Morning. Feed merchants and builders' yards keep telling us the same thing: their people lift cement, feed and fertiliser bags by hand all day, and their backs go. I want an air-powered lifting manipulator that one person guides by hand. It picks a bag off the floor and sets it on a pallet. Bags are 25 to 50 kg and up to 350 mm wide. It should carry 50 kg at a reach of 4.1 m from its centre, stack to 1.8 m and fit under a 3.5 m roof. On 8 bar air, floor to top should take no more than 12 seconds. Count on a couple of hundred bags a day, in cement dust.

It moves between bays, so no bolting to the floor. The floors are level concrete. While being moved, the base must stay within 1.2 m square; at work it can take 2.6 m square of floor. I'd like 500 kg all up, because two people push it. It must not tip with 75 kg hung at full reach, whichever way it points. Customers plug in their own shop air with the usual 7.2 mm coupling. Most have 8 bar, but some only get 6, and the bag still has to go up. If a hose bursts or the air fails, the bag stays held, and nobody should be able to let go of one in mid-air.

We'd build about 300 a year. Parts and labour should come to 3,000 euro or less. You know our place: a small welding shop. There's money for welding jigs but not for moulds or dies, and nobody here can look after electronics.

The designer's answer:

**A bag four metres out**

The bag is light; its lever is not. At 4.1 m, 50 kg makes 205 kg m about the centre. An arm that can carry it will weigh about 74 kg and add roughly 165 kg m. That is 370 kg m, or 3.6 kN m of tilt, and about 472 kg m in the 75 kg test.

First I try a plain ballasted cart. On a 1,000 mm frame, with the swivel castors turned inward, the wheels touch the floor 415 mm from the column. To balance 75 kg, everything but the arm would have to weigh (472 - 149 x 0.415) / 0.415 = 990 kg. That is twice the target for the whole machine, so the base has to grow when it works.

Four legs slide out from under the deck, each in a sleeve that butts on the side of the next. Pushed in, they still stick out 90 mm from the cart. They travel 655 mm and put the feet 1,225 mm out and 330 mm to the side. The sides of that square lie 897 mm from the column. The test load then overturns with 472 - 149 x 0.897 = 338 kg m. The remaining 418 kg restores with 375 kg m, less about 8 for ballast lying off centre: 367. Legs that slid right in would put those sides at 836 mm and leave 340 against 347 kg m, and the test load would tip the machine.

The ballast is 29 loose slabs of 40 mm plate, flame cut, 8.5 kg each and 247 kg together. They need no tooling and can be stacked by hand.

The legs are 60 x 40 x 4 tube in S355. I estimate 3.65 kN on the worst foot in the test. With 728 mm of overhang and a 10.3 cm³ section, that is about 260 MPa. A sprung plunger locks each leg in or out, and an M16 foot screws down to the floor.

**Where the tilt goes**

One long arm would only serve a ring of floor, so I split the reach: a 2,100 mm jib, an elbow, a 360 mm bracket and a 1,640 mm boom. Swing and elbow are pushed by hand and have no motor or brake. Any lean of the column therefore makes the arm drift. A 152 x 5 pipe leans about 0.27 degrees at the top under 3.6 kN m; a 114 x 5 pipe would lean 0.65. I take the 152.

A slewing ring would carry the tilt on its own, but it is a costly bought part with machined faces on both sides, and the 3,000 euro decides against it. A plain spindle is cheap. Its 46 mm root with an 18.5 mm bore has a section of 9,300 mm³, and the full tilt would put 390 MPa in it, about double that in the fillet. So two rollers at the foot of the jib's root post bear on the column, about 290 mm below the spindle's bearings. They take some 12.5 kN between them, and nearly all of it can fall on one. The spindle keeps what falls outside their 22 degrees to either side: I estimate 1.0 kN m, or 107 MPa. It is 42CrMo4, turned and ground. The column's top 295 mm is thick turned tube, as the rollers' track.

The jib's 80 x 60 x 3 chord alone would see about 207 MPa at its root in every swing. A 40 x 40 brace, 307 mm below it, turns that into a push of 3.6 / 0.307 = 12 kN. The root post has a 5 mm wall because the brace pushes on its face.

At the elbow, 1.5 kN m remains. A 30 mm pin held only at its top would see 570 MPa. The bracket therefore holds it twice: a welded bar above, and a link below that slides on and is clamped by the nut.

**Raising the bag**

I want the lips to rise 2.17 m, so that a bag clears a 1.8 m stack. The boom alone would have to swing about 83 degrees. I let it swing 65, which gives 1.77 m, and hang an upright cylinder with 400 mm of stroke from its tip. The gripper hangs plumb on that rod and turns about it, half a turn each way, as far as its hoses allow.

The boom's cylinder works hardest at the top, where its lever is down to 285 mm. Bag, gripper and boom ask 1,030 N m there, or 3,610 N. Allowing 0.5 bar for seals, an 80 mm bore gives 3,770 N on 8 bar, which pin friction eats up, and 2,765 N on 6 bar. A 100 mm bore gives 5,890 and 4,320 N. I choose 100. Weight lowers the boom, so one hose is enough.

The boom is 40 x 40 x 3 in S355. At the cylinder's lug, bag and gripper bend it with 71 kg x 9.81 x 0.81 m = 564 N m, about 120 MPa.

**Holding on to it**

Two slotted, folded jaws hinge under a sheet hood and reach below the bag. Their lips open to 400 mm. On 6 bar a 63 mm cylinder pushes their levers apart with 1,710 N, and a crossed link keeps the jaws in step. That gives each jaw at least 45 N m; half of a 50 kg bag on the tip of its lip, 97 mm from the hinge, asks 24.

A check valve on the cylinder keeps the jaws shut if a hose or the supply fails. Only a key turns its release. A second valve, piloted by the lift line, vents the opening side above 1.3 bar, so a hanging bag can't be dropped by the lever while that line is whole. Both lifting cylinders have hose-burst valves, and the lift lever centres closed. All of this is air, with nothing electric to look after.

The supply hose rises inside the column and the hollow spindle to a rotary union, so the jib can turn endlessly. It then follows the jib, loops at the elbow, follows the boom and winds down the hoist rod. The elbow stops at 165 degrees each way on rubber buffers.

**Making, fitting, servicing**

At 300 a year with no dies, nearly everything is sawn tube, laser-cut plate or turned bar, welded in jigs. Welding pulls bores out of line, so bearing seats and pin holes are finished afterwards and masked for paint.

The cart comes first, then legs, column and ballast. The jib goes down over the spindle, its nut is set and locked, and each roller is turned on its eccentric until it bears. Bracket, boom and lift cylinder follow. The gripper is built on the bench and hung last, then all hoses but the column's are laid. The headed pins come out with one clip each. Head and elbow have lip seals and grease nipples against the dust; the rollers run on sealed bearings.

**Against the brief**

- 50 kg on 8 bar: to be tested. The regulator is locked at 6 bar. That leaves 4,320 N against 3,610 N at the boom's worst point, and 910 N against about 680 N on the upright cylinder, so 50 kg rests on the next test.
- 50 kg on 6 bar: to be tested; 4,320 N leaves little for pin friction.
- Reach 4.1 m: met only with the boom level. It is 3.8 m at the floor and 3.87 m at the top, so missed there. Would 3.8 m do at the floor, and 3.87 m at the top? A longer arm needs more ballast.
- 75 kg at full reach: met with the legs out, 367 against 338 kg m; with the dampers on, to be tested. Missed with the legs in: nothing senses them, so a forgetful operator can tip it. A valve at each leg must shut off the air ahead of the dump valve unless the leg is out and its foot screwed down. It must not vent the arm, which would then sink whenever the legs go in, nor go by the foot's load, since 50 kg at full reach takes all of that off the foot behind. How it feels both leg and foot has to be worked out.
- Stack to 1.8 m: met; the lips rise to about 2.17 m. At the bottom they clear the floor by only 8 mm.
- Roof 3.5 m: met, about 3.1 m.
- 12 s: to be tested. The rise takes about 21 Nl through an orifice in the lift lever's inlet. On 6 bar I would expect 14 s from a 1.5 mm orifice; the 1.8 mm one passes 1.44 times as much, which makes it about 10 s.
- Base: met, 1.19 m over the feet. At work: met, 2.5 m.
- 500 kg: met as drawn, about 492 kg. The other 8 kg are kept for the leg valves, the dampers, the new release lock and the new bleed; whether that is enough depends on their sizes, still to be settled. Each kilo of damper at the arm's tip takes 3.2 of the 29 kg m to spare, so the 75 kg test must be made with the dampers on.
- Bag width: met, 400 mm between the open lips.
- Shop air: met, the inlet carries a 7.2 mm coupling plug.
- Cement dust: to be tested.
- Bag held when a hose or the air fails: the jaws' grip and the burst valves are to be tested. The bag's height is missed if the supply hose tears past the inlet valve: the lift line then bleeds into it, and the arm sinks at about 0.07 m/s with its jaws shut. The bleed valve must open only when the dump valve is used; how has to be worked out.
- No release in mid-air: missed with a lift hose torn. The burst valves then hold the bag up, but the release lock's line is empty, and the lever opens the jaws. The lock must feel the hanging weight itself, not the pressure in a hose; how has to be worked out. With the hoses whole, to be tested: the lock should stop the lever from about 20 kg. With the boom at its lowest, where the line's pressure is least, a 25 kg bag and the gripper ask 46 x 9.81 x 1.35 / 0.355 = 1,720 N, or 2.2 bar. The seals may carry 0.5 of that, and the 1.7 left is still over the lock's 1.3. A release button on the check valve would get round the lock, so its release is sunk and only a key turns it, for use with the bag set down; with none at all, a hand caught in the jaws when the air fails would stay caught. The key is to hang on the column; neither it nor its hook is drawn yet.
- Daily duty: to be tested. I estimate half a million bags at full reach before the cart's welds tire.
- 3,000 euro: not costed; parts and hours must be priced before release. Stock tube, loose slabs, and spindle with rollers serve it.

Two weak spots stay. On 8 bar, with the boom level, the lift would raise 90 to 105 kg, depending on pin friction, and at full reach 90 kg already tips the machine. So the filter regulator on the column is locked at 6 bar, which raises about 72 kg with the boom level. From its lowest point the boom can still start about 93 kg at 3.8 m, which leaves the machine no margin, so the 50 kg limit has to be kept. And if a bag tears, the arm jumps; the breather orifices only cushion it. Both lifting cylinders need oil dampers, whose size has to be worked out; they add weight to the arm.

The model below has neither the leg valves, nor the dampers, nor a release lock that feels the weight, nor a bleed that only the dump valve opens yet; I hold its release for all four.

design.py (build123d, millimetres) builds the pieces and their assembly, and ends with product, the parts list, where each made piece names the folder of its shop programs. Its other words: bodies: what moves as one, the first standing still; joins: how the copies of a body hold; joints: a tree, each at 0 in the pose drawn; after: joints that move first; holds_by: the pair that keeps a setting, or hand, or load; stops: copies that meet at the end of a range; loops: pins that close a linkage; rolls: how it runs on the floor; cables: drawn only; order: each copy with the way it comes from, and how far; show: about six seconds of the product at work; comes_out: pulls right out; along: threaded on before the wire is fixed; in_place: wound, tied or threaded where it sits; carries: the load of its use; yearly: how many are made in a year; spec: the ratings, loads, sizes and flows of such a product; turn: leaves its place by turning; drives: what moves each axis; tools: tool points with their payload. Part 1 of 4:

FILE: design.py
"""Mobile pneumatic bag manipulator: ballasted cart with outriggers, column, swinging jib, elbow bracket, air-lifted boom, hoist cylinder and clamshell gripper."""
from collections import namedtuple
from math import acos, asin, atan2, cos, degrees, hypot, pi, radians, sin, sqrt, tan

from build123d import *


# ---------------------------------------------------------------- sizes

Tube = namedtuple("Tube", "w h wall")
Pipe = namedtuple("Pipe", "d wall")
Thread = namedtuple("Thread", "d pitch")
Ring = namedtuple("Ring", "bore d width")
Pin = namedtuple("Pin", "d head grip clip play end_play")
Air = namedtuple("Air", "bore stroke body side cap tube ties tie rod nose reach thread threaded port")

LEAD_IN = 0.5
WELD_PLAY = 0.4  # of a hole that a piece is welded into
TUBE_PLAY = 0.4  # of a spigot in the column's bore, which is measured for each lot of tube
PRESS, BALL_PRESS = 0.03, 0.012  # of a tapered bearing's cup and of a ball bearing's outer ring, which a shoulder also stops
BUSH_PRESS, SEAL_PRESS, SPINDLE_PRESS = 0.04, 0.2, 0.06
SLIDING = 0.015  # of a journal in its bearings, so that a nut can set them
RUNNING = 0.05  # of a pin in its bush or eye
SIDE_PLAY = 1  # of an eye in its welded and painted fork
VENT = 4  # lets the air out of a tube that is welded shut
M6, M8, M10, M12, M16, M20 = Thread(6, 1), Thread(8, 1.25), Thread(10, 1.5), Thread(12, 1.75), Thread(16, 2), Thread(20, 2.5)
M16_FINE, M20_FINE, M35_FINE, NECK = Thread(16, 1.5), Thread(20, 1.5), Thread(35, 1.5), Thread(20, 1)
G14, G38, G12 = Thread(13.16, 1.337), Thread(16.66, 1.337), Thread(20.96, 1.814)  # ISO 228 G1/4, G3/8 and G1/2
WASHER = {10: Ring(10.5, 20, 2), 12: Ring(13, 24, 2.5), 16: Ring(17, 30, 3), 20: Ring(21, 37, 3)}  # ISO 7089
SPRING_WASHER = {6: Ring(6.1, 11.8, 1.6), 8: Ring(8.1, 14.8, 2), 10: Ring(10.2, 18.1, 2.2), 12: Ring(12.2, 21.1, 2.5)}  # DIN 127
CLIP = {9: Ring(9, 18.5, 1.1), 12: Ring(12, 23, 1.3)}  # DIN 6799
HOLE = {6: 6.6, 8: 9, 10: 10.5, 12: 13.5, 16: 17.5}  # for a screw of that size
HOSE = 8

SWING, ELBOW, DROOP, TURN, CASTOR_TURN = 63, -85, 32, -55, 25

# Cart
CART = 1000
RAIL = Tube(40, 40, 3)
BEAM = Tube(80, 40, 5)
DECK, DECK_T = 990, 4
PAD, PAD_T, PAD_BORE, PAD_SIDES = 360, 15, 260, 12  # under the column, flush with the deck
WHEEL, WHEEL_W, AXLE, CASTOR_H, TRAIL = 100, 40, 12, 130, 30
CASTOR_PLATE, CASTOR_HOLES = (100, 85, 5), (80, 60)
CASTOR_PAD, CASTOR_AT = (106, 90, 15), (445, 450)
FORK_GAP, FORK_T = 46, 4
PEDAL, PEDAL_TILT = (76, 14, 12), 15  # of the wheel brake
RAIL_Z = CASTOR_H + CASTOR_PAD[2] + RAIL.h / 2
DECK_TOP = RAIL_Z + RAIL.h / 2 + DECK_T
POST, POST_X, POST_Y = Pipe(25, 2.5), 480, 205
PUSH_BAR, PUSH_BAR_L, PUSH_BAR_Z = Pipe(27, 2.5), 720, 825
POST_FOOT = DECK_TOP - DECK_T
POST_L = PUSH_BAR_Z - POST_FOOT

# Outriggers: a leg slides out under each rail, and each sleeve butts on the side of the next. They stand pushed in, as for travel.
LEGS, LEG, LEG_SLEEVE = 4, Tube(40, 60, 4), Tube(50, 70, 4)
LEG_OFFSET, LEG_OVERLAP, LEG_PROUD = 330, 150, 90  # from the column's axis; what stays in the sleeve; what sticks out of the cart when pushed in
MOUTH_BEVEL = 35  # the sleeve's top runs on under the rail, and its floor clears the foot's nut
LEG_TAIL, LEG_Z = LEG_SLEEVE.w / 2 - LEG_OFFSET, RAIL_Z - (RAIL.h + LEG_SLEEVE.h) / 2
LEG_L = CART / 2 + LEG_PROUD - LEG_TAIL
LEG_SLEEVE_L = LEG_L - LEG_PROUD - LEG_SLEEVE.h / 2 * tan(radians(MOUTH_BEVEL))
LEG_TRAVEL = LEG_L - LEG_PROUD - LEG_OVERLAP
FOOT_X, PLUNGER_X = LEG_L - 20, LEG_L - LEG_PROUD - 90  # from the tail
FOOT_DISC, FOOT_HEX, FOOT_BASE, FOOT_STUD = (50, 12), (19, 10), 25, 80
FOOT_LIFT = LEG_Z + LEG.h / 2 - LEG.wall - FOOT_STUD - FOOT_BASE  # off the floor, screwed up tight against the leg's top wall
WELD_NUT = (24, 13)  # DIN 929 M16
PLUNGER_PIN, PLUNGER_STROKE, PLUNGER_THREAD, PLUNGER_HEX, PLUNGER_KNOB = 8, 8, 16, (19, 8), (31, 24)
INDEX_HOLE, INDEX_AT = 11, (PLUNGER_X, PLUNGER_X - LEG_TRAVEL)  # pushed in and pulled out; wide, so that the pin carries no weight

# Ballast: each stack from the deck up, each slab as x, y and the way that its tapered end points
SLAB_L, SLAB_W, SLAB_T = 290, 100, 40
SLAB_TAPER, SLAB_NOSE, SLAB_TONGUE = 85, 70, (20, 70)
STACKS = [
    [[(-380, -415, 180), (-360, -285, 0)], [(-375, -420, 0), (-365, -290, 180)], [(-420, -330, 90), (-300, -335, 90)]],
    [[(-15, -395, 195)], [(-5, -380, 22)]],
    [[(335, -440, 185), (330, -315, 0)], [(325, -442, 5), (325, -315, 180)], [(235, -355, 90), (375, -345, 90)]],
    [[(315, 130, 0), (315, 270, 0)], [(315, 125, 180), (315, 275, 180)], [(250, 215, 90), (380, 190, 90)]],
    [[(10, 350, 0)], [(-5, 370, 180)], [(10, 370, 0)]],
    [[(-360, 185, 0), (-355, 400, 180)], [(-360, 175, 180), (-355, 395, 0)], [(-270, 290, -90), (-420, 320, -90)]],
]

# Column
COLUMN, COLUMN_TOP = Pipe(152, 5), 1875
FLANGE, FLANGE_T, BOLT_CIRCLE, BOLTS = 360, 12, 310, 8
FLANGE_BORE = 100
COLUMN_FOOT = DECK_TOP + FLANGE_T
SEAM_Z, TRACK_BORE, TRACK_SPIGOT = 1580, 135, 15  # above the seam the column is thick and turned, as the rollers' track
GROOVE_DEPTH, GROOVE_ROOT, GROOVE_MOUTH = 4, 2, 5  # of the seam's weld; the top plate's is as deep
COLUMN_L, TRACK_L = SEAM_Z - COLUMN_FOOT, COLUMN_TOP - SEAM_Z
GUSSET_W, GUSSET_H, GUSSET_T, GUSSET_LAND, GUSSETS = 70, 210, 6, 8, 4
TOP_PLATE = Ring(55, 140, 50)
AIR_PAD, AIR_PAD_Z, AIR_SCREWS, AIR_PORT_DROP = (84, 36, 10), 730, 60, 36
GLAND_Z = 470

# Head
HEAD_D, HEAD_BOTTOM, HEAD_TOP = 76, 1883, 1990
LOWER_BEARING, LOWER_SEAL = Ring(45, 68, 15), Ring(55, 68, 8)  # 32909, DIN 3760
HEAD_BEARING, HEAD_SEAL, HEAD_NUT = Ring(35, 62, 18), Ring(45, 62, 8), Ring(35, 52, 8)  # 32007, DIN 3760, KM7
HEAD_SEATS, HEAD_WAIST = (25, 38), 56  # depth from below and from above
CAGE_ROOM = (62, 4)  # behind the 32909's cup: clears its cage, and bares the cup's edge for a puller
HEAD_L = HEAD_TOP - HEAD_BOTTOM
LOWER_CONE_Z = HEAD_BOTTOM + HEAD_SEATS[0] - LOWER_BEARING.width
HEAD_NUT_Z = HEAD_TOP - HEAD_SEATS[1] + HEAD_BEARING.width
SPINDLE_TOP, SPINDLE_COLLAR, SPINDLE_TAPPED = 2010, (64, 5), 16
SPINDLE_ROOT, SPINDLE_FILLET, SPINDLE_TAPER = 46, 2.5, (1912, 1942)
HEAD_SPACER = Ring(SPINDLE_ROOT + 0.2, LOWER_SEAL.bore, LOWER_CONE_Z - COLUMN_TOP - SPINDLE_COLLAR[1])
CAP_D, CAP_TOP, CAP_ROUND = 50, SPINDLE_TOP, 6
CAP_H, CAP_NECK = CAP_TOP - HEAD_NUT_Z - HEAD_NUT.width, HEAD_TOP + 1 - HEAD_NUT_Z - HEAD_NUT.width
CAP_PIN_D, CAP_PIN_Z = 4, CAP_NECK + 6  # for a hook spanner
RELIEF = 4  # width of a thread's run-out
NIPPLE_TURN, NIPPLE_H = 75, 48
UNION_H, UNION_DIP = 27, 20

# Jib
JIB = 2100
CHORD, CHORD_Z = Tube(60, 80, 3), 1932
CHORD_UNDER = CHORD_Z - CHORD.h / 2
ROOT_X, ROOT_FOOT = 185, 1600
ROOT_POST = CHORD._replace(wall=5)  # thick, since the brace thrusts on its face
ROOT_BACK, ROOT_FRONT = ROOT_X - CHORD.h / 2, ROOT_X + CHORD.h / 2
BRACE, BRACE_Z, KINK_X = Tube(40, 40, 3), 1625, 1830
TAIL_Z = CHORD_UNDER - BRACE.h / 2
BRACE_RISE = degrees(atan2(TAIL_Z - BRACE_Z, KINK_X - ROOT_FRONT))
BRACE_L = hypot(TAIL_Z - BRACE_Z, KINK_X - ROOT_FRONT)
ROLLER_D, ROLLER_L, ROLLER_SPREAD = 50, 50, 22
ROLLER_BEARING, ROLLER_SHIM, ROLLER_WAIST = Ring(17, 40, 17.5), Ring(17.1, 24, 1.5), 35  # 3203; DIN 988, picked to fill the welded gap
ROLLER_SPACER = Ring(17.2, 22, ROLLER_L - 2 * ROLLER_BEARING.width)
THROW, ECCENTRIC_HEX, ECCENTRIC_BORE = 1.5, (24, 4), 10.2  # sets each roller against the column
YOKE_T, YOKE_LOBE, YOKE_GAP = 8, 18, 5
ROLLER_R = (COLUMN.d + ROLLER_D) / 2
ROLLERS = [(ROLLER_R * cos(radians(ROLLER_SPREAD)), side * ROLLER_R * sin(radians(ROLLER_SPREAD))) for side in (-1, 1)]
ROLLER_Z = ROOT_FOOT + ROLLER_SHIM.width
YOKE_TOP = ROLLER_Z + ROLLER_L + ROLLER_SHIM.width + ECCENTRIC_HEX[1]

# Elbow and bracket
SLEEVE_D, SLEEVE_BOTTOM, SLEEVE_L = 57, 1838, 140
ELBOW_BEARING, ELBOW_SEAL = Ring(30, 47, 12), Ring(35, 47, 7)  # 32906, DIN 3760
SLEEVE_SEAT, SLEEVE_WAIST = 20, 42
UPPER_CONE_Z = SLEEVE_BOTTOM + SLEEVE_L - SLEEVE_SEAT + ELBOW_BEARING.width
SPACER_TOP = SLEEVE_BOTTOM + SLEEVE_SEAT - ELBOW_BEARING.width
BAR, BAR_Z, BAR_BACK, LID_T = Tube(50, 40, 3), 2007, 22, 3
BAR_UNDER, BAR_TOP = BAR_Z - BAR.h / 2, BAR_Z + BAR.h / 2
UPRIGHT_X, UPRIGHT_FOOT, UPRIGHT_TOP = 288, 1785, 2207
UPRIGHT_BACK = UPRIGHT_X - BAR.h / 2
BUFFER_D, BUFFER_H, BUFFER_STUD = 20, 20, 10
BUFFER_RIM = (UPRIGHT_X - BUFFER_D / 2, BAR.w / 2 + BUFFER_H)  # where it meets the chord
ELBOW_SWING = round(180 - degrees(atan2(*BUFFER_RIM[::-1]) + asin(CHORD.w / 2 / hypot(*BUFFER_RIM))), 1)
DIAGONAL_X, DIAGONAL_RISE = 26, 32
DIAGONAL_L = (UPRIGHT_BACK - DIAGONAL_X) / cos(radians(DIAGONAL_RISE))
LUG_T, LUG_W = 6, 40
PIVOT_X, PIVOT_Z, PIVOT_LUG_L = 360, 2187, 84
LINK_Z, LINK_BACK, BASE_PIN_X = 1813, 10, 403
LINK_UNDER, LINK_GAP = LINK_Z - LUG_W / 2, BAR.w + SIDE_PLAY
ELBOW_PIN_END = 1750
CRUSH_BEVEL = 2  # for the crush tube's welds
CRUSH_TUBE = Pipe(25, 5)  # 3 mm wider inside than the link's bolt, which takes up what welding and the bearings' setting leave

# Boom
BOOM, BOOM_L, BOOM_BACK, BOOM_NOSE = Tube(40, 40, 3), 1640, 20, 38
BOSS_D, BOOM_BUSH, BOOM_BUSH_FLANGE = 27, Ring(16, 20, 20), (24, 2)
BOSS_L = BAR.w - 2 * BOOM_BUSH_FLANGE[1] - SIDE_PLAY
ROD_LUG_X, ROD_LUG_DROP, ROD_LUG_L = 830, 52, 54
FORK_SLOT, FORK_BACK = 30, 40
BOOM_TIES, JIB_TIES, TIE_W, TIE_T = (313, 782, 1160, 1510, 1556), (830, 1070), 5, 1

# Tie-rod cylinders of the SC series, their rod ends ordered to length with M16 x 1.5, and what screws onto them
LIFT = Air(100, 400, 508, 112, 33, 106, 84, M10, 25, 15, 2, M16_FINE, 32, G12)
HOIST = Air(50, 400, 493, 62, 26, 56, 48, M6, 20, 15, 74, M16_FINE, 32, G14)
GRIP = Air(63, 50, 146, 75, 27, 69, 56, M8, 20, 15, 2, M16_FINE, 28, G38)
LIFT_TAIL, GRIP_TAIL, EYE_FOOT = 30, 28, (64, 8)
EYE, EYE_L, ROD_NUT_H = Ring(16, 38, 21), 64, 8  # rod end PHS16
CLEVIS_W, CLEVIS_L, CLEVIS_NOSE, CLEVIS_SLANT = 25, 42, 13, 30  # the slant clears the hood
CLEVIS_THROAT, CLEVIS_TAPPED, CLEVIS_DRILLED, FORK_PLATE_T = 15, 22, 29, 6

# Gripper, from the middle of the hood's top
HOOD_DROP = 894
HOOD_TOP, HOOD_L, HOOD_W, HOOD_SHOULDER, HOOD_H = 244, 356, 224, 85, 158
HOOD_T, SIDE_T, HOOD_WINDOW = 3, 4, 66
HOOD_SLOPE = degrees(atan2(HOOD_SHOULDER, (HOOD_L - HOOD_TOP) / 2))
HOOD_SKIRT = 96
GROMMET, GROMMET_AT = Ring(18, 24, 3), (74, -28)
PILOT_GROMMET_AT = (-44, 64)
INTERLOCK, INTERLOCK_X, INTERLOCK_SCREWS, INTERLOCK_PORTS, INTERLOCK_TAPPED = (22, 76, 32), 100, 52, 24, 14
STIRRUP_GAP, STIRRUP_W, STIRRUP_DROP = 100, 65, 123
HANDLE, HANDLE_BEND, HANDLE_START, HANDLE_X, HANDLE_Z = Pipe(16, 2), 35, 35, 294, (-19, 177)
HANDLE_Y = HOOD_W / 2 + SIDE_T + HANDLE.d / 2
CROSSBAR_D, CROSSBAR_Z = 12, 35
PANEL_X, PANEL_W, PANEL_T, SHELF_W = 214, 114, 3, 206
PANEL_H = HANDLE_Z[1] - CROSSBAR_Z
VALVE_Y, VALVE_Z, NECK_L, LEVER_Z, LEVER_L, LEVER_THROW = 39, 140, 16, 9, 78, 15  # the levers end inside the handle loop
VALVE, VALVE_HEAD, VALVE_PORTS, VALVE_OUTLETS = (32, 100, 22), 16, (-26, -48, -70), (-36, -60)
HINGE_X, HINGE_Z, JAW_OPEN, JAW_SHUT = 144, -110, -10, 34.5  # lips from 400 to 95 apart
JAW_T, TONGUE_DIP, TONGUE_FROM, TONGUE_L, TONGUE_W = 3, 40, 24, 72, 160
CHEEK_BEND, CHEEK_L, CHEEK_W, LIP_BEND, LIP_L, JAW_W, JAW_ROUND = 35, 84, 224, 50, 95, 304, 5
CHEEK_SLOTS, CHEEK_SLOT, CHEEK_SLOT_AT, CHEEK_PITCH = 4, (42, 26), 38, 60
LIP_SLOTS, LIP_SLOT, LIP_SLOT_AT, LIP_PITCH = 5, (46, 24), 56, 56
CHEEK_TAPER = (JAW_T * tan(radians(CHEEK_BEND / 2)) + 2, CHEEK_L - JAW_T * tan(radians(LIP_BEND / 2)) - 2)
CRANK_T, CRANK_Y, CRANK_R, CRANK_ANGLES, CRANK_W, CRANK_HUB = 8, 72, 35, (122, 274), 26, 38
RIB_L, RIB_W = 28, 10  # under the lip
JAW_TUBE_D, JAW_TUBE_BORE, JAW_BUSH, JAW_BUSH_FLANGE = 22, 14, Ring(12, 16, 16), (20, 2)
JAW_TUBE_L = HOOD_W - 2 * JAW_BUSH_FLANGE[1] - SIDE_PLAY
JAW_LINK_W = 24
SPLITTER, SPLITTER_Z = (42, 14, 40), 257

# Headed pins, each kept by a washer and an E-clip
PIN_HEAD, PIN_END, PIN_FLOAT, CLIP_PLAY = 4, 3, 1, 0.05
BRACKET_PIN = Pin(16, 22, LINK_GAP + 2 * LUG_T + WASHER[16].width, 12, RUNNING, 0.4)  # the turned crush tube sets the link's width; the welded pivot lugs stand 1 mm closer
LUG_PIN = Pin(16, 22, BOOM.w + 2 * LUG_T + WASHER[16].width, 12, RUNNING, PIN_FLOAT)
HANGER_PIN = Pin(16, 22, BOOM.w + WASHER[16].width, 12, RUNNING, PIN_FLOAT)
JAW_SHAFT = Pin(12, None, HOOD_W + 2 * SIDE_T, 9, 2 * RUNNING, PIN_FLOAT)  # a clip at each end
CLEVIS_PIN = Pin(12, 16, CLEVIS_W + WASHER[12].width, 9, RUNNING, PIN_FLOAT)
LINK_PIN = Pin(12, 16, 2 * CRANK_T + 2 * WASHER[12].width + SIDE_PLAY, 9, RUNNING, PIN_FLOAT)
LUG_SPACER = Ring(16.5, 22, (BOOM.w - EYE.width - SIDE_PLAY) / 2)
HANGER_SPACER = Ring(16.5, 22, (BOOM.w - 2 * BOOM.wall - EYE.width - SIDE_PLAY) / 2)

UP = (Align.CENTER, Align.CENTER, Align.MIN)
DOWN = (Align.CENTER, Align.CENTER, Align.MAX)


def polar(r, angle, start=(0, 0)):
    return start[0] + r * cos(radians(angle)), start[1] + r * sin(radians(angle))


def cope_stop(d, inside):
    """How far from the axis of a round of diameter d a coped tube of that inside width is sawn off."""
    return round(sqrt(d ** 2 - inside ** 2) / 2 + 0.25, 1)


CHORD_ENDS = (cope_stop(HEAD_D, CHORD.w - 1), JIB)
TAIL_END = JIB - KINK_X - cope_stop(SLEEVE_D, BRACE.w - 2 * BRACE.wall)
POST_END = POST_L - cope_stop(PUSH_BAR.d, POST.d - 2 * POST.wall)
CROSSBAR_END = HANDLE_Y - HANDLE.d / 2
BOLT_PLACES = [polar(BOLT_CIRCLE / 2, (k + 0.5) * 360 / BOLTS) for k in range(BOLTS)]
THROW_TURNS = [side * (ROLLER_SPREAD + 90) for side in (-1, 1)]
ROLLER_BOLTS = [polar(THROW, turn, roller) for turn, roller in zip(THROW_TURNS, ROLLERS)]
UPPER_CRANK, LOWER_CRANK = (polar(CRANK_R, angle) for angle in CRANK_ANGLES)
JAW_KNUCKLE = polar(TONGUE_L, -TONGUE_DIP)
CHEEK_DIP = TONGUE_DIP + CHEEK_BEND
JAW_KNEE, LIP_DIP = polar(CHEEK_L, -CHEEK_DIP, JAW_KNUCKLE), CHEEK_DIP + LIP_BEND
JAW_LINK_SPAN = (2 * HINGE_X + UPPER_CRANK[0] + LOWER_CRANK[0], UPPER_CRANK[1] - LOWER_CRANK[1])
JAW_LINK_L = hypot(*JAW_LINK_SPAN)
GRIP_L = 2 * (HINGE_X + UPPER_CRANK[0])
GRIP_OUT = 2 * (UPPER_CRANK[0] - polar(CRANK_R, CRANK_ANGLES[0] - JAW_OPEN)[0])  # of the jaw cylinder's stroke, as it stands
CLEVIS_SLOT = CRANK_T + SIDE_PLAY
ROD_PIN = polar(ROD_LUG_DROP, -DROOP - 90, polar(ROD_LUG_X, -DROOP, (PIVOT_X, PIVOT_Z)))
LIFT_L = hypot(ROD_PIN[0] - BASE_PIN_X, ROD_PIN[1] - LINK_Z)
LIFT_DIP = degrees(atan2(LINK_Z - ROD_PIN[1], ROD_PIN[0] - BASE_PIN_X))


def closed_length(air):
    """From the rear cap's back to the pin of the rod end."""
    return air.body + air.nose + air.reach + ROD_NUT_H + EYE_L


def lift_corner(length):
    """The angle at the boom's pivot between the lift cylinder's pins, when they are that far apart."""
    base, lug = hypot(BASE_PIN_X - PIVOT_X, PIVOT_Z - LINK_Z), hypot(ROD_LUG_X, ROD_LUG_DROP)
    return degrees(acos((base ** 2 + lug ** 2 - length ** 2) / (2 * base * lug)))


# What is out of each stroke, as it stands. With the lift right in and the hoist right out, the lips sweep 8 mm above the floor.
LIFT_OUT = LIFT_L - LIFT_TAIL - closed_length(LIFT)
HOIST_OUT = HOOD_DROP + STIRRUP_DROP - closed_length(HOIST)
BOOM_LOW, BOOM_HIGH = (round(lift_corner(LIFT_L - LIFT_OUT + stroke) - lift_corner(LIFT_L), 1) for stroke in (0.5, LIFT.stroke - 0.5))
HOIST_LOW = HOIST_OUT - HOIST.stroke

# The hollow faces of the folded pieces, from end to end
HOOD_KNEE = HOOD_TOP / 2 - HOOD_T * tan(radians(HOOD_SLOPE / 2))
HOOD_FOLD = [polar(HOOD_SKIRT, 180 - HOOD_SLOPE, (-HOOD_KNEE, HOOD_T)), (-HOOD_KNEE, HOOD_T), (HOOD_KNEE, HOOD_T), polar(HOOD_SKIRT, HOOD_SLOPE, (HOOD_KNEE, HOOD_T))]
STIRRUP_FOLD = [(side * STIRRUP_GAP / 2, SIDE_T + z) for side, z in ((-1, STIRRUP_DROP - HOOD_T), (-1, 0), (1, 0), (1, STIRRUP_DROP - HOOD_T))]
PANEL_FOLD = [((PANEL_T - PANEL_H) / 2, HANDLE_X - CROSSBAR_D / 2 - PANEL_X), ((PANEL_T - PANEL_H) / 2, PANEL_T), ((PANEL_H - PANEL_T) / 2, PANEL_T), ((PANEL_H - PANEL_T) / 2, HANDLE_X - HANDLE.d / 2 - PANEL_X)]
PANEL_HOLE_X, PANEL_HOLE, SHELF_FROM = VALVE_Z - CROSSBAR_Z - PANEL_H / 2, NECK.d + 0.5, 14
JAW_FOLD = [polar(TONGUE_L - TONGUE_FROM, 180 - CHEEK_BEND, (0, JAW_T)), (0, JAW_T), (CHEEK_L, JAW_T), polar(LIP_L, LIP_BEND, (CHEEK_L, JAW_T))]
HANDLE_PATH = [(x, side * HANDLE_Y, z) for side in (-1, 1) for x, z in ((HANDLE_START, HANDLE_Z[0]), (HANDLE_X, HANDLE_Z[0]), (HANDLE_X, HANDLE_Z[1]))[::-side]]


# ---------------------------------------------------------------- sections

def box_section(tube):
    """Cold-formed hollow section across X."""
    with BuildSketch(Plane.YZ) as section:
        RectangleRounded(tube.w, tube.h, 2 * tube.wall)
        RectangleRounded(tube.w - 2 * tube.wall, tube.h - 2 * tube.wall, tube.wall, mode=Mode.SUBTRACT)
    return section.sketch


def pipe_section(pipe, plane=Plane.YZ):
    with BuildSketch(plane) as section:
        Circle(pipe.d / 2)
        Circle(pipe.d / 2 - pipe.wall, mode=Mode.SUBTRACT)
    return section.sketch


def folded_section(inside, t):
    """Sheet of thickness t, bent to an inside radius of t, across Y."""
    with BuildSketch(Plane.XZ) as section:
        with BuildLine():
            FilletPolyline(*inside, radius=t)
            offset(amount=t, side=Side.RIGHT)
        make_face()
    return section.sketch


def half_section(*corners):
    """Half of a round piece about Z, from its corners as diameter and height; a third number chamfers the corner."""
    with BuildSketch(Plane.XZ) as section:
        with BuildLine():
            Polyline(*[(corner[0] / 2, corner[1]) for corner in corners], close=True)
        make_face()
        for d, z, size in (corner for corner in corners if len(corner) == 3):
            chamfer(section.vertices().sort_by_distance((d / 2, z, 0))[0], size)
    return section.sketch


def saw_cut(x, mitre=0, bevel=0):
    """The plane of a cut across X; its normal points toward +X."""
    return Plane((x, 0, 0), z_dir=(1, -tan(radians(mitre)), -tan(radians(bevel))))


def sawn_tube(tube, length, start=0, end=0):
    """Hollow section from x = 0 to length, its ends bevelled."""
    with BuildPart() as part:
        extrude(box_section(tube).moved(Pos(-tube.h, 0, 0)), length + 2 * tube.h)
        split(bisect_by=saw_cut(0, bevel=start), keep=Keep.TOP)
        split(bisect_by=saw_cut(length, bevel=end), keep=Keep.BOTTOM)
    return part.part


def vented_tube(tube, length, start=0, end=0):
    with BuildPart() as part:
        add(sawn_tube(tube, length, start, end))
        with Locations((length / 2, 0, -tube.h / 2)):
            Cylinder(VENT / 2, 4 * tube.wall, mode=Mode.SUBTRACT)
    return part.part


def eye_plate(length, width, t, d):
    """A flat bar from x = -length, rounded about the hole at its origin."""
    with BuildPart() as part:
        with BuildSketch():
            Rectangle(length, width, align=(Align.MAX, Align.CENTER))
            Circle(width / 2)
            Circle(d / 2, mode=Mode.SUBTRACT)
        extrude(amount=t)
    return part.part


def plain_ring(ring, edge=0):
    with BuildPart() as part:
        extrude(pipe_section(Pipe(ring.d, (ring.d - ring.bore) / 2), Plane.XY), ring.width)
        if edge:
            chamfer(part.edges().filter_by(GeomType.CIRCLE), edge)
    return part.part


def bearing_housing(d, length, bearings, seats, waist, press=PRESS):
    """A sleeve with a seat at each end and a shoulder between them; bearings and seats: below, above."""
    lower, upper = (bearing.d - press for bearing in bearings)
    with BuildPart() as part:
        revolve(half_section((d, 0, 1), (d, length, 1), (upper, length, LEAD_IN), (upper, length - seats[1]), (waist, length - seats[1]), (waist, seats[0]), (lower, seats[0]), (lower, 0, LEAD_IN)), Axis.Z)
    return part.part


def clip_end(pin, depth):
    """The corners of a pin's end, from a DIN 6799 groove at z = -depth downward."""
    shank, near, far = pin.d - pin.play, -depth, -depth - CLIP[pin.clip].width - CLIP_PLAY
    return [(shank, near), (pin.clip, near), (pin.clip, far), (shank, far), (shank, far - PIN_END, 1), (0, far - PIN_END)]


def headed_pin(pin):
    """The head stands on z = 0."""
    with BuildPart() as part:
        revolve(half_section((0, PIN_HEAD), (pin.head, PIN_HEAD, 1), (pin.head, 0), (pin.d - pin.play, 0), *clip_end(pin, pin.grip + pin.end_play)), Axis.Z)
    return part.part


# ---------------------------------------------------------------- cart

def make_rail():
    with BuildPart() as part:
        extrude(box_section(RAIL), CART / 2, both=True)
        split(bisect_by=saw_cut((RAIL.w - CART) / 2, mitre=45), keep=Keep.TOP)
        split(bisect_by=saw_cut((CART - RAIL.w) / 2, mitre=-45), keep=Keep.BOTTOM)
        with Locations((0, 0, -RAIL.h / 2)):
            Cylinder(VENT / 2, 4 * RAIL.wall, mode=Mode.SUBTRACT)
    return part.part


def make_cross_beam():
    return vented_tube(BEAM, CART - 2 * RAIL.w)


def make_tie_beam():
    return vented_tube(BEAM, PAD)


def make_deck():
    with BuildPart() as part:
        with BuildSketch():
            RectangleRounded(DECK, DECK, DECK_T)
            with Locations((POST_X + POST.d, -POST_Y), (POST_X + POST.d, POST_Y)):
                SlotCenterToCenter(2 * POST.d, POST.d + WELD_PLAY, mode=Mode.SUBTRACT)  # locates a handle post
            RegularPolygon((PAD + WELD_PLAY) / 2, PAD_SIDES, major_radius=False, rotation=180 / PAD_SIDES, mode=Mode.SUBTRACT)
        extrude(amount=DECK_T)
    return part.part


def make_column_pad():
    with BuildPart() as part:
        with BuildSketch():
            RegularPolygon(PAD / 2, PAD_SIDES, major_radius=False, rotation=180 / PAD_SIDES)
            Circle(PAD_BORE / 2, mode=Mode.SUBTRACT)
            with Locations(*BOLT_PLACES):
                Circle(M12.d / 2, mode=Mode.SUBTRACT)
        extrude(amount=PAD_T)
    return part.part


def make_castor_pad():
    with BuildPart() as part:
        with BuildSketch():
            RectangleRounded(*CASTOR_PAD[:2], 5)
            with GridLocations(*CASTOR_HOLES, 2, 2):
                Circle(M10.d / 2, mode=Mode.SUBTRACT)
        extrude(amount=CASTOR_PAD[2])
    return part.part


def make_outrigger_sleeve():
    with BuildPart() as part:
        add(sawn_tube(LEG_SLEEVE, LEG_SLEEVE_L, end=MOUTH_BEVEL))
        with BuildSketch(Plane.XZ):
            with Locations((PLUNGER_X, 0)):
                Circle(HOLE[16] / 2)
        extrude(amount=-LEG_SLEEVE.w, mode=Mode.SUBTRACT)
    return part.part


def make_outrigger_leg():
    with BuildPart() as part:
        add(sawn_tube(LEG, LEG_L))
        with BuildSketch(Plane.XZ):
            with Locations(*[(x, 0) for x in INDEX_AT]):
                Circle(INDEX_HOLE / 2)
        extrude(amount=-LEG.w, mode=Mode.SUBTRACT)
        with Locations((FOOT_X, 0, 0)):
            Cylinder(HOLE[16] / 2, LEG.h, align=DOWN, mode=Mode.SUBTRACT)
    return part.part


def make_handle_post():
    with BuildPart() as part:
        extrude(pipe_section(POST), POST_END)
        with Locations((POST_L, 0, 0)):
            Cylinder(PUSH_BAR.d / 2, 2 * POST.d, mode=Mode.SUBTRACT)
        with Locations((POST.d, 0, POST.d / 2)):
            Cylinder(VENT / 2, 4 * POST.wall, mode=Mode.SUBTRACT)
    return part.part


def make_push_bar():
    with BuildPart() as part:
        extrude(pipe_section(PUSH_BAR), PUSH_BAR_L / 2, both=True)
    return part.part


def make_ballast_slab():
    end, edge, neck = SLAB_L / 2, SLAB_W / 2, SLAB_TONGUE[0] - SLAB_L / 2
    side = [(end, SLAB_NOSE / 2), (end - SLAB_TAPER, edge), (neck, edge), (neck, SLAB_TONGUE[1] / 2), (-end, SLAB_TONGUE[1] / 2)]
    with BuildPart() as part:
        with BuildSketch() as outline:
            Polygon(*side, *[(x, -y) for x, y in side[::-1]], align=None)
            fillet(outline.vertices(), 3)
        extrude(amount=SLAB_T)
    return part.part


# ---------------------------------------------------------------- column

def make_foot_flange():
    with BuildPart() as part:
        with BuildSketch():
            Circle(FLANGE / 2)
            Circle(FLANGE_BORE / 2, mode=Mode.SUBTRACT)
            with Locations(*BOLT_PLACES):
                Circle(HOLE[12] / 2, mode=Mode.SUBTRACT)
        extrude(amount=FLANGE_T)
    return part.part


def make_column():
    with BuildPart() as part:
        extrude(pipe_section(COLUMN, Plane.XY), COLUMN_L)
        with Locations((0, COLUMN.d / 2, GLAND_Z - COLUMN_FOOT)):
            Cylinder(M16_FINE.d / 2, 4 * COLUMN.wall, rotation=(90, 0, 0), mode=Mode.SUBTRACT)  # for the hose gland
    return part.part


def make_gusset():
    with BuildPart() as part:
        with BuildSketch():
            Polygon((GUSSET_LAND, 0), (GUSSET_W, 0), (GUSSET_W, GUSSET_LAND), (GUSSET_LAND, GUSSET_H), (0, GUSSET_H), (0, GUSSET_LAND), align=None)
        extrude(amount=GUSSET_T)
    return part.part


def make_top_plate():
    """Its upper edge is bevelled for the weld."""
    with BuildPart() as part:
        revolve(half_section((TOP_PLATE.bore, 0, LEAD_IN), (TOP_PLATE.d, 0, 1), (TOP_PLATE.d, TOP_PLATE.width, GROOVE_DEPTH), (TOP_PLATE.bore, TOP_PLATE.width, 1)), Axis.Z)
    return part.part


def make_column_top():
    """The rollers' track; z = 0 is its seam with the column, which is welded right through onto the spigot and dressed flush."""
    spigot, recess, ledge = COLUMN.d - 2 * COLUMN.wall - TUBE_PLAY, TOP_PLATE.d + WELD_PLAY, TRACK_L - TOP_PLATE.width
    lip = COLUMN.d - 2 * GROOVE_DEPTH  # stands on the column's end and keeps the root open; the first run melts it
    with BuildPart() as part:
        revolve(half_section((TRACK_BORE, -TRACK_SPIGOT), (spigot, -TRACK_SPIGOT, 1), (spigot, 0), (lip, 0), (lip, GROOVE_ROOT), (COLUMN.d, GROOVE_MOUTH), (COLUMN.d, TRACK_L, 1),
                             (recess, TRACK_L, 1), (recess, ledge), (TRACK_BORE, ledge)), Axis.Z)
    return part.part


def make_spindle():
    """Hollow, for the supply hose; z = 0 lies on the top plate."""
    tail, bore, lower, upper = TOP_PLATE.bore + SPINDLE_PRESS, M20_FINE.d - M20_FINE.pitch, LOWER_BEARING.bore - SLIDING, HEAD_BEARING.bore - SLIDING
    cone, wide, narrow, relief, top = (z - COLUMN_TOP for z in (LOWER_CONE_Z, *SPINDLE_TAPER, HEAD_NUT_Z - RELIEF, SPINDLE_TOP))
    neck = M35_FINE.d - 1.6 * M35_FINE.pitch
    with BuildPart() as part:
        revolve(half_section(
            (bore, -TOP_PLATE.width), (tail, -TOP_PLATE.width, 1), (tail, 0), (SPINDLE_COLLAR[0], 0), (*SPINDLE_COLLAR, LEAD_IN), (SPINDLE_ROOT, SPINDLE_COLLAR[1]),
            (SPINDLE_ROOT, cone - RELIEF), (lower, cone - 1), (lower, wide), (upper, narrow), (upper, relief), (neck, relief), (neck, relief + RELIEF),
            (M35_FINE.d, relief + RELIEF), (M35_FINE.d, top, M35_FINE.pitch), (M20_FINE.d, top), (M20_FINE.d, top - SPINDLE_TAPPED), (bore, top - SPINDLE_TAPPED)), Axis.Z)
        fillet(part.edges().filter_by(GeomType.CIRCLE).filter_by_position(Axis.Z, SPINDLE_COLLAR[1] - 0.1, SPINDLE_COLLAR[1] + 0.1).sort_by(SortBy.RADIUS)[0], SPINDLE_FILLET)
    return part.part


def make_head_spacer():
    """Bridges the spindle's fillet under the lower bearing, and is the lower seal's land; it lies on its upper face."""
    bore, d, width = HEAD_SPACER
    with BuildPart() as part:
        revolve(half_section((bore, 0, LEAD_IN), (d, 0, 1), (d, width, 0.3), (bore, width, SPINDLE_FILLET)), Axis.Z)
    return part.part


def make_head_cap():
    """Locks the head's nut; the upper seal runs on its neck."""
    with BuildPart() as part:
        revolve(half_section((M35_FINE.d, 0), (HEAD_SEAL.bore, 0, 1), (HEAD_SEAL.bore, CAP_NECK), (CAP_D, CAP_NECK), (CAP_D, CAP_H), (M35_FINE.d, CAP_H)), Axis.Z)
        fillet(part.edges().group_by(Axis.Z)[-1].sort_by(SortBy.RADIUS)[-1], CAP_ROUND)
        with Locations(*[Rot(0, 0, turn) * Pos(CAP_D / 2, 0, CAP_PIN_Z) * Rot(0, 90, 0) for turn in (0, 180)]):
            Hole(CAP_PIN_D / 2, CAP_PIN_D)
    return part.part


def make_air_pad():
    with BuildPart() as part:
        with BuildSketch():
            RectangleRounded(*AIR_PAD[:2], 5)
            with GridLocations(AIR_SCREWS, 0, 2, 1):
                Circle(M6.d / 2, mode=Mode.SUBTRACT)
        extrude(amount=AIR_PAD[2])
    return part.part


# ---------------------------------------------------------------- jib

def make_head():
    with BuildPart() as part:
        add(bearing_housing(HEAD_D, HEAD_L, (LOWER_BEARING, HEAD_BEARING), HEAD_SEATS, HEAD_WAIST))
        with Locations((0, 0, HEAD_SEATS[0])):
            Cylinder(CAGE_ROOM[0] / 2, CAGE_ROOM[1], align=UP, mode=Mode.SUBTRACT)
        with BuildSketch(Plane.YZ):
            with Locations((0, NIPPLE_H)):
                Circle(M6.d / 2)  # for the grease nipple
        extrude(amount=HEAD_D, mode=Mode.SUBTRACT)
    return part.part


def make_elbow_sleeve():
    with BuildPart() as part:
        add(bearing_housing(SLEEVE_D, SLEEVE_L, 2 * [ELBOW_BEARING], 2 * [SLEEVE_SEAT], SLEEVE_WAIST))
        with BuildSketch(Plane.YZ):
            with Locations((0, SLEEVE_L / 2)):
                Circle(M6.d / 2)  # for the grease nipple
        extrude(amount=SLEEVE_D, mode=Mode.SUBTRACT)
    return part.part


def make_chord():
    with BuildPart() as part:
        extrude(box_section(CHORD).moved(Pos(CHORD_ENDS[0], 0, 0)), CHORD_ENDS[1] - CHORD_ENDS[0])
        Cylinder(HEAD_D / 2, 2 * CHORD.h, mode=Mode.SUBTRACT)
        with Locations((JIB, 0, 0)):
            Cylinder(SLEEVE_D / 2, 2 * CHORD.h, mode=Mode.SUBTRACT)
        with Locations((ROOT_X, 0, -CHORD.h / 2), (JIB / 2, 0, -CHORD.h / 2)):
            Cylinder(VENT / 2, 4 * CHORD.wall, mode=Mode.SUBTRACT)
    return part.part


def make_root_post():
    return sawn_tube(ROOT_POST, CHORD_UNDER - ROOT_FOOT)


def make_brace():
    return vented_tube(BRACE, BRACE_L, BRACE_RISE, BRACE_RISE / 2)


def make_brace_tail():
    with BuildPart() as part:
        add(sawn_tube(BRACE, TAIL_END, -BRACE_RISE / 2))
        with Locations((JIB - KINK_X, 0, 0)):
            Cylinder(SLEEVE_D / 2, 2 * BRACE.h, mode=Mode.SUBTRACT)
    return part.part


def roller_plate(reach):
    """Carries both roller bolts; the column's axis is its origin."""
    x, y = ROLLERS[1]
    with BuildPart() as part:
        with BuildSketch():
            with Locations((x, 0)):
                SlotCenterToCenter(2 * y, 2 * YOKE_LOBE, rotation=90)
            side = [(x, y + YOKE_LOBE), (x + YOKE_LOBE, y + YOKE_LOBE), (ROOT_BACK, CHORD.w / 2 + YOKE_GAP)] + [(reach, CHORD.w / 2 + YOKE_GAP)] * (reach > ROOT_BACK)
            Polygon(*[(u, -v) for u, v in side], *side[::-1], align=None)
            Circle(COLUMN.d / 2 + YOKE_GAP, mode=Mode.SUBTRACT)
            with Locations(*ROLLER_BOLTS):
                Circle(HOLE[10] / 2, mode=Mode.SUBTRACT)
        extrude(amount=YOKE_T)
    return part.part


def make_roller_foot():
    return roller_plate(ROOT_FRONT + YOKE_GAP)


def make_roller_yoke():
    return roller_plate(ROOT_BACK)


def make_roller():
    return bearing_housing(ROLLER_D, ROLLER_L, 2 * [ROLLER_BEARING], 2 * [ROLLER_BEARING.width], ROLLER_WAIST, BALL_PRESS)


def make_roller_spacer():
    return plain_ring(ROLLER_SPACER, LEAD_IN)


def make_eccentric():
    """Its hexagon stands on z = 0; it ends inside the lower shim, so that the bolt clamps the bearings' inner rings."""
    with BuildPart() as part:
        extrude(hexagon(ECCENTRIC_HEX[0]), ECCENTRIC_HEX[1])
        Cylinder((ROLLER_BEARING.bore - SLIDING) / 2, ROLLER_L + 2 * ROLLER_SHIM.width - LEAD_IN, align=DOWN)
        chamfer(part.edges().sort_by(Axis.Z)[0], LEAD_IN)
        with Locations((THROW, 0, ECCENTRIC_HEX[1])):
            Hole(ECCENTRIC_BORE / 2)
    return part.part


# ---------------------------------------------------------------- bracket and boom

def make_bracket_bar():
    with BuildPart() as part:
        add(sawn_tube(BAR, BAR_BACK + UPRIGHT_BACK))
        with Locations((BAR_BACK, 0, 0)):
            Cylinder(ELBOW_BEARING.bore / 2, BAR.h, mode=Mode.SUBTRACT)
        with Locations((UPRIGHT_BACK / 2, 0, -BAR.h / 2)):
            Cylinder(VENT / 2, 4 * BAR.wall, mode=Mode.SUBTRACT)
    return part.part


def make_bracket_diagonal():
    return vented_tube(BAR, DIAGONAL_L, DIAGONAL_RISE - 90, DIAGONAL_RISE)


def make_bracket_upright():
    with BuildPart() as part:
        add(sawn_tube(BAR, UPRIGHT_TOP - UPRIGHT_FOOT))
        with BuildSketch(Plane.XZ):
            with Locations((LINK_Z - UPRIGHT_FOOT, 0)):
                Circle(CRUSH_TUBE.d / 2)
            with Locations((CHORD_Z - UPRIGHT_FOOT, 0)):
                Circle(M6.d / 2)  # for the buffers
        extrude(amount=BAR.w, both=True, mode=Mode.SUBTRACT)
    return part.part


def make_crush_tube():
    """The link's bolt clamps both plates against its ends; its welds lie in its chamfers, and are dressed flush."""
    bore, d = CRUSH_TUBE.d - 2 * CRUSH_TUBE.wall, CRUSH_TUBE.d - WELD_PLAY
    with BuildPart() as part:
        revolve(half_section((bore, 0, 0.3), (d, 0, CRUSH_BEVEL), (d, LINK_GAP, CRUSH_BEVEL), (bore, LINK_GAP, 0.3)), Axis.Z)
    return part.part


def make_tube_lid():
    with BuildPart() as part:
        with BuildSketch():
            RectangleRounded(BAR.h - BAR.wall, BAR.w - BAR.wall, 1.5 * BAR.wall)
        extrude(amount=LID_T)
    return part.part


def make_pivot_lug():
    return eye_plate(PIVOT_LUG_L, LUG_W, LUG_T, BRACKET_PIN.d)


def make_elbow_pin():
    """z = 0 lies under the bracket's bar."""
    stub, seat, shank, neck = ELBOW_BEARING.bore - 0.1, ELBOW_BEARING.bore - SLIDING, ELBOW_BEARING.bore - RUNNING, M20.d - 1.4 * M20.pitch
    collar, foot, step, end = (z - BAR_UNDER for z in (UPPER_CONE_Z, SPACER_TOP + 1, LINK_UNDER + RELIEF, ELBOW_PIN_END))
    with BuildPart() as part:
        revolve(half_section(
            (0, BAR.h), (stub, BAR.h, 1), (stub, 0), (ELBOW_SEAL.bore, 0), (ELBOW_SEAL.bore, collar, 1), (seat, collar), (seat, foot), (shank, foot - 1), (shank, step, 1),
            (neck, step), (neck, step - 1.5 * RELIEF), (M20.d, step - 1.5 * RELIEF), (M20.d, end, 2), (0, end)), Axis.Z)
    return part.part


def make_elbow_spacer():
    return plain_ring(Ring(ELBOW_BEARING.bore + 0.2, ELBOW_SEAL.bore, SPACER_TOP - LINK_UNDER - LUG_W), LEAD_IN)


def make_link_boss():
    return plain_ring(Ring(ELBOW_BEARING.bore, LINK_GAP, LUG_W), LEAD_IN)

def make_link_plate():
    with BuildPart() as part:
        add(eye_plate(BASE_PIN_X + LINK_BACK, LUG_W, LUG_T, BRACKET_PIN.d))
        with Locations((UPRIGHT_X - BASE_PIN_X, 0, LUG_T)):
            Hole(HOLE[12] / 2)
    return part.part


def make_bracket_pin():
    return headed_pin(BRACKET_PIN)


def make_boom():
    with BuildPart() as part:
        extrude(box_section(BOOM).moved(Pos(-BOOM_BACK, 0, 0)), BOOM_BACK + BOOM_L + BOOM_NOSE)
        with BuildSketch(Plane.XZ):
            Circle(BOSS_D / 2)
            with Locations((BOOM_L, 0)):
                Circle(HANGER_PIN.d / 2)
        extrude(amount=BOOM.w, both=True, mode=Mode.SUBTRACT)
        with BuildSketch():
            with Locations((BOOM_L + BOOM_NOSE, 0)):
                SlotOverall(2 * (FORK_BACK + BOOM_NOSE), FORK_SLOT)
        extrude(amount=BOOM.h, both=True, mode=Mode.SUBTRACT)
    return part.part


def make_boom_boss():
    return plain_ring(Ring(BOOM_BUSH.d, BOSS_D - 0.1, BOSS_L), LEAD_IN)


def make_rod_lug():
    return eye_plate(ROD_LUG_L, LUG_W, LUG_T, LUG_PIN.d)


def make_lug_pin():
    return headed_pin(LUG_PIN)


def make_lug_spacer():
    return plain_ring(LUG_SPACER, LEAD_IN)


def make_hanger_pin():
    return headed_pin(HANGER_PIN)


def make_hanger_spacer():
    return plain_ring(HANGER_SPACER, LEAD_IN)


# ---------------------------------------------------------------- gripper

def make_hood_top():
    """Lies on its back."""
    with BuildPart() as part:
        extrude(folded_section(HOOD_FOLD, HOOD_T), HOOD_W / 2, both=True)
        with BuildSketch():
            RectangleRounded(HOOD_WINDOW, HOOD_WINDOW, 6)
            with Locations(*[(x, -y) for x, y in (GROMMET_AT, PILOT_GROMMET_AT)]):
                Circle(GROMMET.d / 2)
            with Locations((INTERLOCK_X, 0)), GridLocations(0, INTERLOCK_SCREWS, 1, 2):
                Circle(HOLE[6] / 2)
        extrude(amount=HOOD_T, mode=Mode.SUBTRACT)
    return part.part


def make_hood_side():
    side = [(HOOD_L / 2, -HOOD_H), (HOOD_L / 2, -HOOD_SHOULDER), (HOOD_TOP / 2, 0)]
    with BuildPart() as part:
        with BuildSketch() as outline:
            Polygon(*side, *[(-x, z) for x, z in side[::-1]], align=None)
            fillet(outline.vertices(), 2 * HOOD_T)
            with Locations((-HINGE_X, HINGE_Z), (HINGE_X, HINGE_Z)):
                Circle(JAW_SHAFT.d / 2, mode=Mode.SUBTRACT)
        extrude(amount=SIDE_T)
    return part.part


def make_stirrup():
    """Carries the hood on the hoist cylinder's lower cap."""
    with BuildPart() as part:
        extrude(folded_section(STIRRUP_FOLD, SIDE_T), STIRRUP_W / 2, both=True)
        with GridLocations(HOIST.ties, HOIST.ties, 2, 2):
            Cylinder(HOLE[6] / 2, SIDE_T, align=UP, mode=Mode.SUBTRACT)
    return part.part


def make_handle_loop():
    with BuildPart() as part:
        with BuildLine() as path:
            FilletPolyline(*HANDLE_PATH, radius=HANDLE_BEND)
        sweep(pipe_section(HANDLE, Plane(HANDLE_PATH[0], z_dir=(1, 0, 0))), path.wire())
    return part.part


def make_crossbar():
    with BuildPart() as part:
        Cylinder(CROSSBAR_D / 2, 2 * CROSSBAR_END, rotation=(0, 90, 0))
    return part.part


def make_valve_panel():
    """Lies on its back, its shelf toward -x."""
    with BuildPart() as part:
        extrude(folded_section(PANEL_FOLD, PANEL_T), PANEL_W / 2, both=True)
        with Locations((-PANEL_H / 2, 0, SHELF_FROM)):
            Box(PANEL_T, SHELF_W, PANEL_FOLD[0][1] - SHELF_FROM, align=UP)
        with Locations((PANEL_HOLE_X, -VALVE_Y), (PANEL_HOLE_X, VALVE_Y)):
            Cylinder(PANEL_HOLE / 2, PANEL_T, align=UP, mode=Mode.SUBTRACT)
    return part.part


def make_jaw():
    """Lies on its cheek: the tongue toward -x, the lip toward +x."""
    lip = Plane((CHEEK_L, 0, JAW_T)).rotated((0, -LIP_BEND, 0))
    with BuildPart() as part:
        extrude(folded_section(JAW_FOLD, JAW_T), JAW_W / 2, both=True)
        fillet(part.edges().filter_by(Axis(lip.origin, lip.z_dir)).sort_by(Axis.X)[-2:], JAW_ROUND)
        with BuildSketch():
            Polygon((-TONGUE_L, TONGUE_W / 2), (CHEEK_TAPER[0], TONGUE_W / 2), (CHEEK_TAPER[0], CHEEK_W / 2), (CHEEK_TAPER[1], JAW_W / 2), (-TONGUE_L, JAW_W / 2), align=None)
            mirror(about=Plane.XZ)
            with Locations((CHEEK_SLOT_AT, 0)), GridLocations(0, CHEEK_PITCH, 1, CHEEK_SLOTS):
                SlotOverall(*CHEEK_SLOT)
        extrude(amount=TONGUE_L, both=True, mode=Mode.SUBTRACT)
        with BuildSketch(lip):
            with Locations((LIP_SLOT_AT, 0)), GridLocations(0, LIP_PITCH, 1, LIP_SLOTS):
                SlotOverall(*LIP_SLOT)
        extrude(amount=-JAW_T, mode=Mode.SUBTRACT)
    return part.part


def make_jaw_crank():
    """Two arms for cylinder and link, and a rib under the jaw; the hinge is its origin."""
    toe, hollow = polar(RIB_L, -LIP_DIP, JAW_KNEE), polar(2 * RIB_W, -CHEEK_DIP - LIP_BEND / 2 - 90, JAW_KNEE)
    with BuildPart() as part:
        with BuildSketch() as outline:
            Polygon((0, 0), LOWER_CRANK, hollow, polar(RIB_W / 2, -LIP_DIP - 90, toe), toe, JAW_KNEE, JAW_KNUCKLE, align=None)
            fillet([outline.vertices().sort_by_distance(corner)[0] for corner in (JAW_KNUCKLE, JAW_KNEE, hollow)], 2 * JAW_T)
            Circle(CRANK_HUB / 2)
            with PolarLocations(CRANK_R / 2, 2, CRANK_ANGLES[0], CRANK_ANGLES[1] - CRANK_ANGLES[0], endpoint=True):
                SlotCenterToCenter(CRANK_R, CRANK_W)
            Circle((JAW_TUBE_D + WELD_PLAY) / 2, mode=Mode.SUBTRACT)
            with Locations(UPPER_CRANK, LOWER_CRANK):
                Circle(CLEVIS_PIN.d / 2, mode=Mode.SUBTRACT)
        extrude(amount=CRANK_T)
    return part.part


def make_jaw_tube():
    seat = JAW_BUSH.width
    with BuildPart() as part:
        revolve(half_section((JAW_TUBE_D, 0), (JAW_TUBE_D, JAW_TUBE_L), (JAW_BUSH.d, JAW_TUBE_L), (JAW_BUSH.d, JAW_TUBE_L - seat), (JAW_TUBE_BORE, JAW_TUBE_L - seat),
                             (JAW_TUBE_BORE, seat), (JAW_BUSH.d, seat), (JAW_BUSH.d, 0)), Axis.Z)
        chamfer(part.faces().sort_by(Axis.Z)[0].edges() + part.faces().sort_by(Axis.Z)[-1].edges(), LEAD_IN)
    return part.part


def make_jaw_link():
    with BuildPart() as part:
        with BuildSketch():
            SlotCenterToCenter(JAW_LINK_L, JAW_LINK_W)
            with GridLocations(JAW_LINK_L, 0, 2, 1):
                Circle(LINK_PIN.d / 2, mode=Mode.SUBTRACT)
        extrude(amount=CRANK_T)
    return part.part


def make_jaw_shaft():
    end = clip_end(JAW_SHAFT, (JAW_SHAFT.grip + JAW_SHAFT.end_play) / 2)
    with BuildPart() as part:
        revolve(half_section(*[(d, -z, *edge) for d, z, *edge in end[::-1]], *end), Axis.Z)
    return part.part


def make_rod_clevis():
    """Its pin lies along y through the origin, its thread toward -z."""
    core = GRIP.thread.d - GRIP.thread.pitch
    with BuildPart() as part:
        Box(CLEVIS_W, CLEVIS_W, 2 * CLEVIS_L)
        split(bisect_by=Plane((0, 0, CLEVIS_NOSE)).rotated((0, -CLEVIS_SLANT, 0)), keep=Keep.BOTTOM)
        with Locations((0, 0, -CLEVIS_THROAT)):
            Box(CLEVIS_W, CLEVIS_SLOT, CLEVIS_L, align=UP, mode=Mode.SUBTRACT)
        Cylinder(CLEVIS_PIN.d / 2, CLEVIS_W, rotation=(90, 0, 0), mode=Mode.SUBTRACT)
        hole = half_section((0, 0), (GRIP.thread.d, 0), (GRIP.thread.d, CLEVIS_TAPPED), (core, CLEVIS_TAPPED), (core, CLEVIS_DRILLED - 0.3 * core), (0, CLEVIS_DRILLED))
        revolve(hole.moved(Pos(0, 0, -CLEVIS_L)), Axis.Z, mode=Mode.SUBTRACT)
    return part.part


def make_fork_plate():
    """Screws to the jaw cylinder's rear cap."""
    with BuildPart() as part:
        with BuildSketch():
            RectangleRounded(GRIP.side, GRIP.side, (GRIP.side - GRIP.ties) / 2)
            with GridLocations(GRIP.ties, GRIP.ties, 2, 2):
                Circle(HOLE[8] / 2, mode=Mode.SUBTRACT)
        extrude(amount=FORK_PLATE_T)
    return part.part


def make_fork_cheek():
    return eye_plate(GRIP_TAIL - FORK_PLATE_T, CLEVIS_W, CRANK_T, CLEVIS_PIN.d)


def make_clevis_pin():
    return headed_pin(CLEVIS_PIN)


def make_link_pin():
    return headed_pin(LINK_PIN)


# ---------------------------------------------------------------- bought: fasteners, bearings and seals

def hexagon(flats, z=0):
    with BuildSketch(Plane.XY.offset(z)) as outline:
        RegularPolygon(flats / 2, 6, major_radius=False)
    return outline.sketch


def make_hex_bolt(d, length, flats, head):
    with BuildPart() as part:
        extrude(hexagon(flats), head)
        revolve(half_section((0, 0), (1.2 * flats, 0, 0.1 * flats), (1.2 * flats, head, 0.1 * flats), (0, head)), Axis.Z, mode=Mode.INTERSECT)
        Cylinder(d / 2, length, align=DOWN)
        chamfer(part.edges().sort_by(Axis.Z)[0], 0.6)
    return part.part


def make_cap_screw(length):
    """ISO 4762 M6."""
    with BuildPart() as part:
        revolve(half_section((0, 6), (10, 6, 0.5), (10, 0), (M6.d, 0), (M6.d, -length, 0.6), (0, -length)), Axis.Z)
        extrude(hexagon(5, 6), -3.3, mode=Mode.SUBTRACT)
    return part.part


def make_nut(d, flats, height, collar=0):
    with BuildPart() as part:
        extrude(hexagon(flats), height)
        revolve(half_section((0, 0), (1.2 * flats, 0, 0.1 * flats), (1.2 * flats, height, 0.1 * flats), (0, height)), Axis.Z, mode=Mode.INTERSECT)
        if collar:
            with Locations((0, 0, height)):
                Cone(0.47 * flats, 0.4 * flats, collar, align=UP)
        Cylinder(d / 2, height + collar, align=UP, mode=Mode.SUBTRACT)
    return part.part


def make_spring_washer(d):
    """Pressed flat, as it sits."""
    with BuildPart() as part:
        add(plain_ring(SPRING_WASHER[d]))
        Box(2 * d, 0.1 * d, d, align=(Align.MIN, Align.CENTER, Align.MIN), mode=Mode.SUBTRACT)
    return part.part


def make_slotted_nut():
    with BuildPart() as part:
        add(plain_ring(HEAD_NUT))
        with PolarLocations(HEAD_NUT.d / 2, 4):
            Box(4, 5, HEAD_NUT.width, align=UP, mode=Mode.SUBTRACT)
    return part.part


def make_e_clip(size):
    clip = CLIP[size]
    with BuildPart() as part:
        add(plain_ring(clip))
        Box(clip.d, 0.86 * clip.bore, clip.width, align=(Align.MIN, Align.CENTER, Align.MIN), mode=Mode.SUBTRACT)
    return part.part


def raceway(bearing):
    """Diameters of a tapered bearing's raceway at the cup's back and front, and the cup's width."""
    return bearing.d - 0.45 * (bearing.d - bearing.bore), bearing.d - 0.18 * (bearing.d - bearing.bore), 0.77 * bearing.width


def make_cup(bearing):
    small, large, width = raceway(bearing)
    with BuildPart() as part:
        revolve(half_section((small, 0), (bearing.d, 0, 1), (bearing.d, width), (large, width)), Axis.Z)
    return part.part


def make_cone(bearing):
    """With its rollers and cage as one ring"""
    small, large, width = raceway(bearing)
    with BuildPart() as part:
        revolve(half_section((bearing.bore, 1), (small + (large - small) / width - 0.06, 1), (large - 0.06, width), (small - 2, width + 1), (small - 2, bearing.width), (bearing.bore, bearing.width, 1)), Axis.Z)
    return part.part


def make_ball_ring(inner):
    return plain_ring(ROLLER_BEARING._replace(d=24.4) if inner else ROLLER_BEARING._replace(bore=24.5))


def make_lip_seal(seal):
    """Its lip points to +z, and is fitted pointing down, so that spent grease leaves by each housing's lower seal."""
    lip, rim = seal.bore - 0.4, seal.d + SEAL_PRESS
    with BuildPart() as part:
        revolve(half_section((seal.bore + 2, 0), (rim, 0), (rim, seal.width, 0.5), (seal.d - 3, seal.width), (seal.d - 3, 2), (seal.bore + 5, 2), (seal.bore + 4, seal.width - 1), (seal.bore + 1, seal.width - 1), (lip, seal.width - 2.5)), Axis.Z)
    return part.part


def make_bush(bush, flange):
    with BuildPart() as part:
        revolve(half_section((bush.bore, flange[1], 0.3), flange, (flange[0], 0), (bush.d + BUSH_PRESS, 0), (bush.d + BUSH_PRESS, flange[1] - bush.width, 0.5), (bush.bore, flange[1] - bush.width)), Axis.Z)
    return part.part


def make_buffer():
    with BuildPart() as part:
        revolve(half_section((0, -BUFFER_STUD), (M6.d, -BUFFER_STUD, 0.6), (M6.d, 0), (BUFFER_D, 0), (BUFFER_D, BUFFER_H), (0, BUFFER_H)), Axis.Z)
    return part.part


def make_grease_nipple():
    with BuildPart() as part:
        revolve(half_section((0, -5), (M6.d, -5), (M6.d, 1), (4.5, 1), (4.5, 6), (6.5, 8), (4, 11), (0, 11)), Axis.Z)
        extrude(hexagon(7), 3)
        Hole(1)
    return part.part


# ---------------------------------------------------------------- bought: castors, z = 0 on top of the plate

AXLE_Z = WHEEL / 2 - CASTOR_H


def castor_plate():
    with BuildSketch() as outline:
        RectangleRounded(*CASTOR_PLATE[:2], 8)
        with GridLocations(*CASTOR_HOLES, 2, 2):
            Circle(5.5, mode=Mode.SUBTRACT)
    return outline.sketch
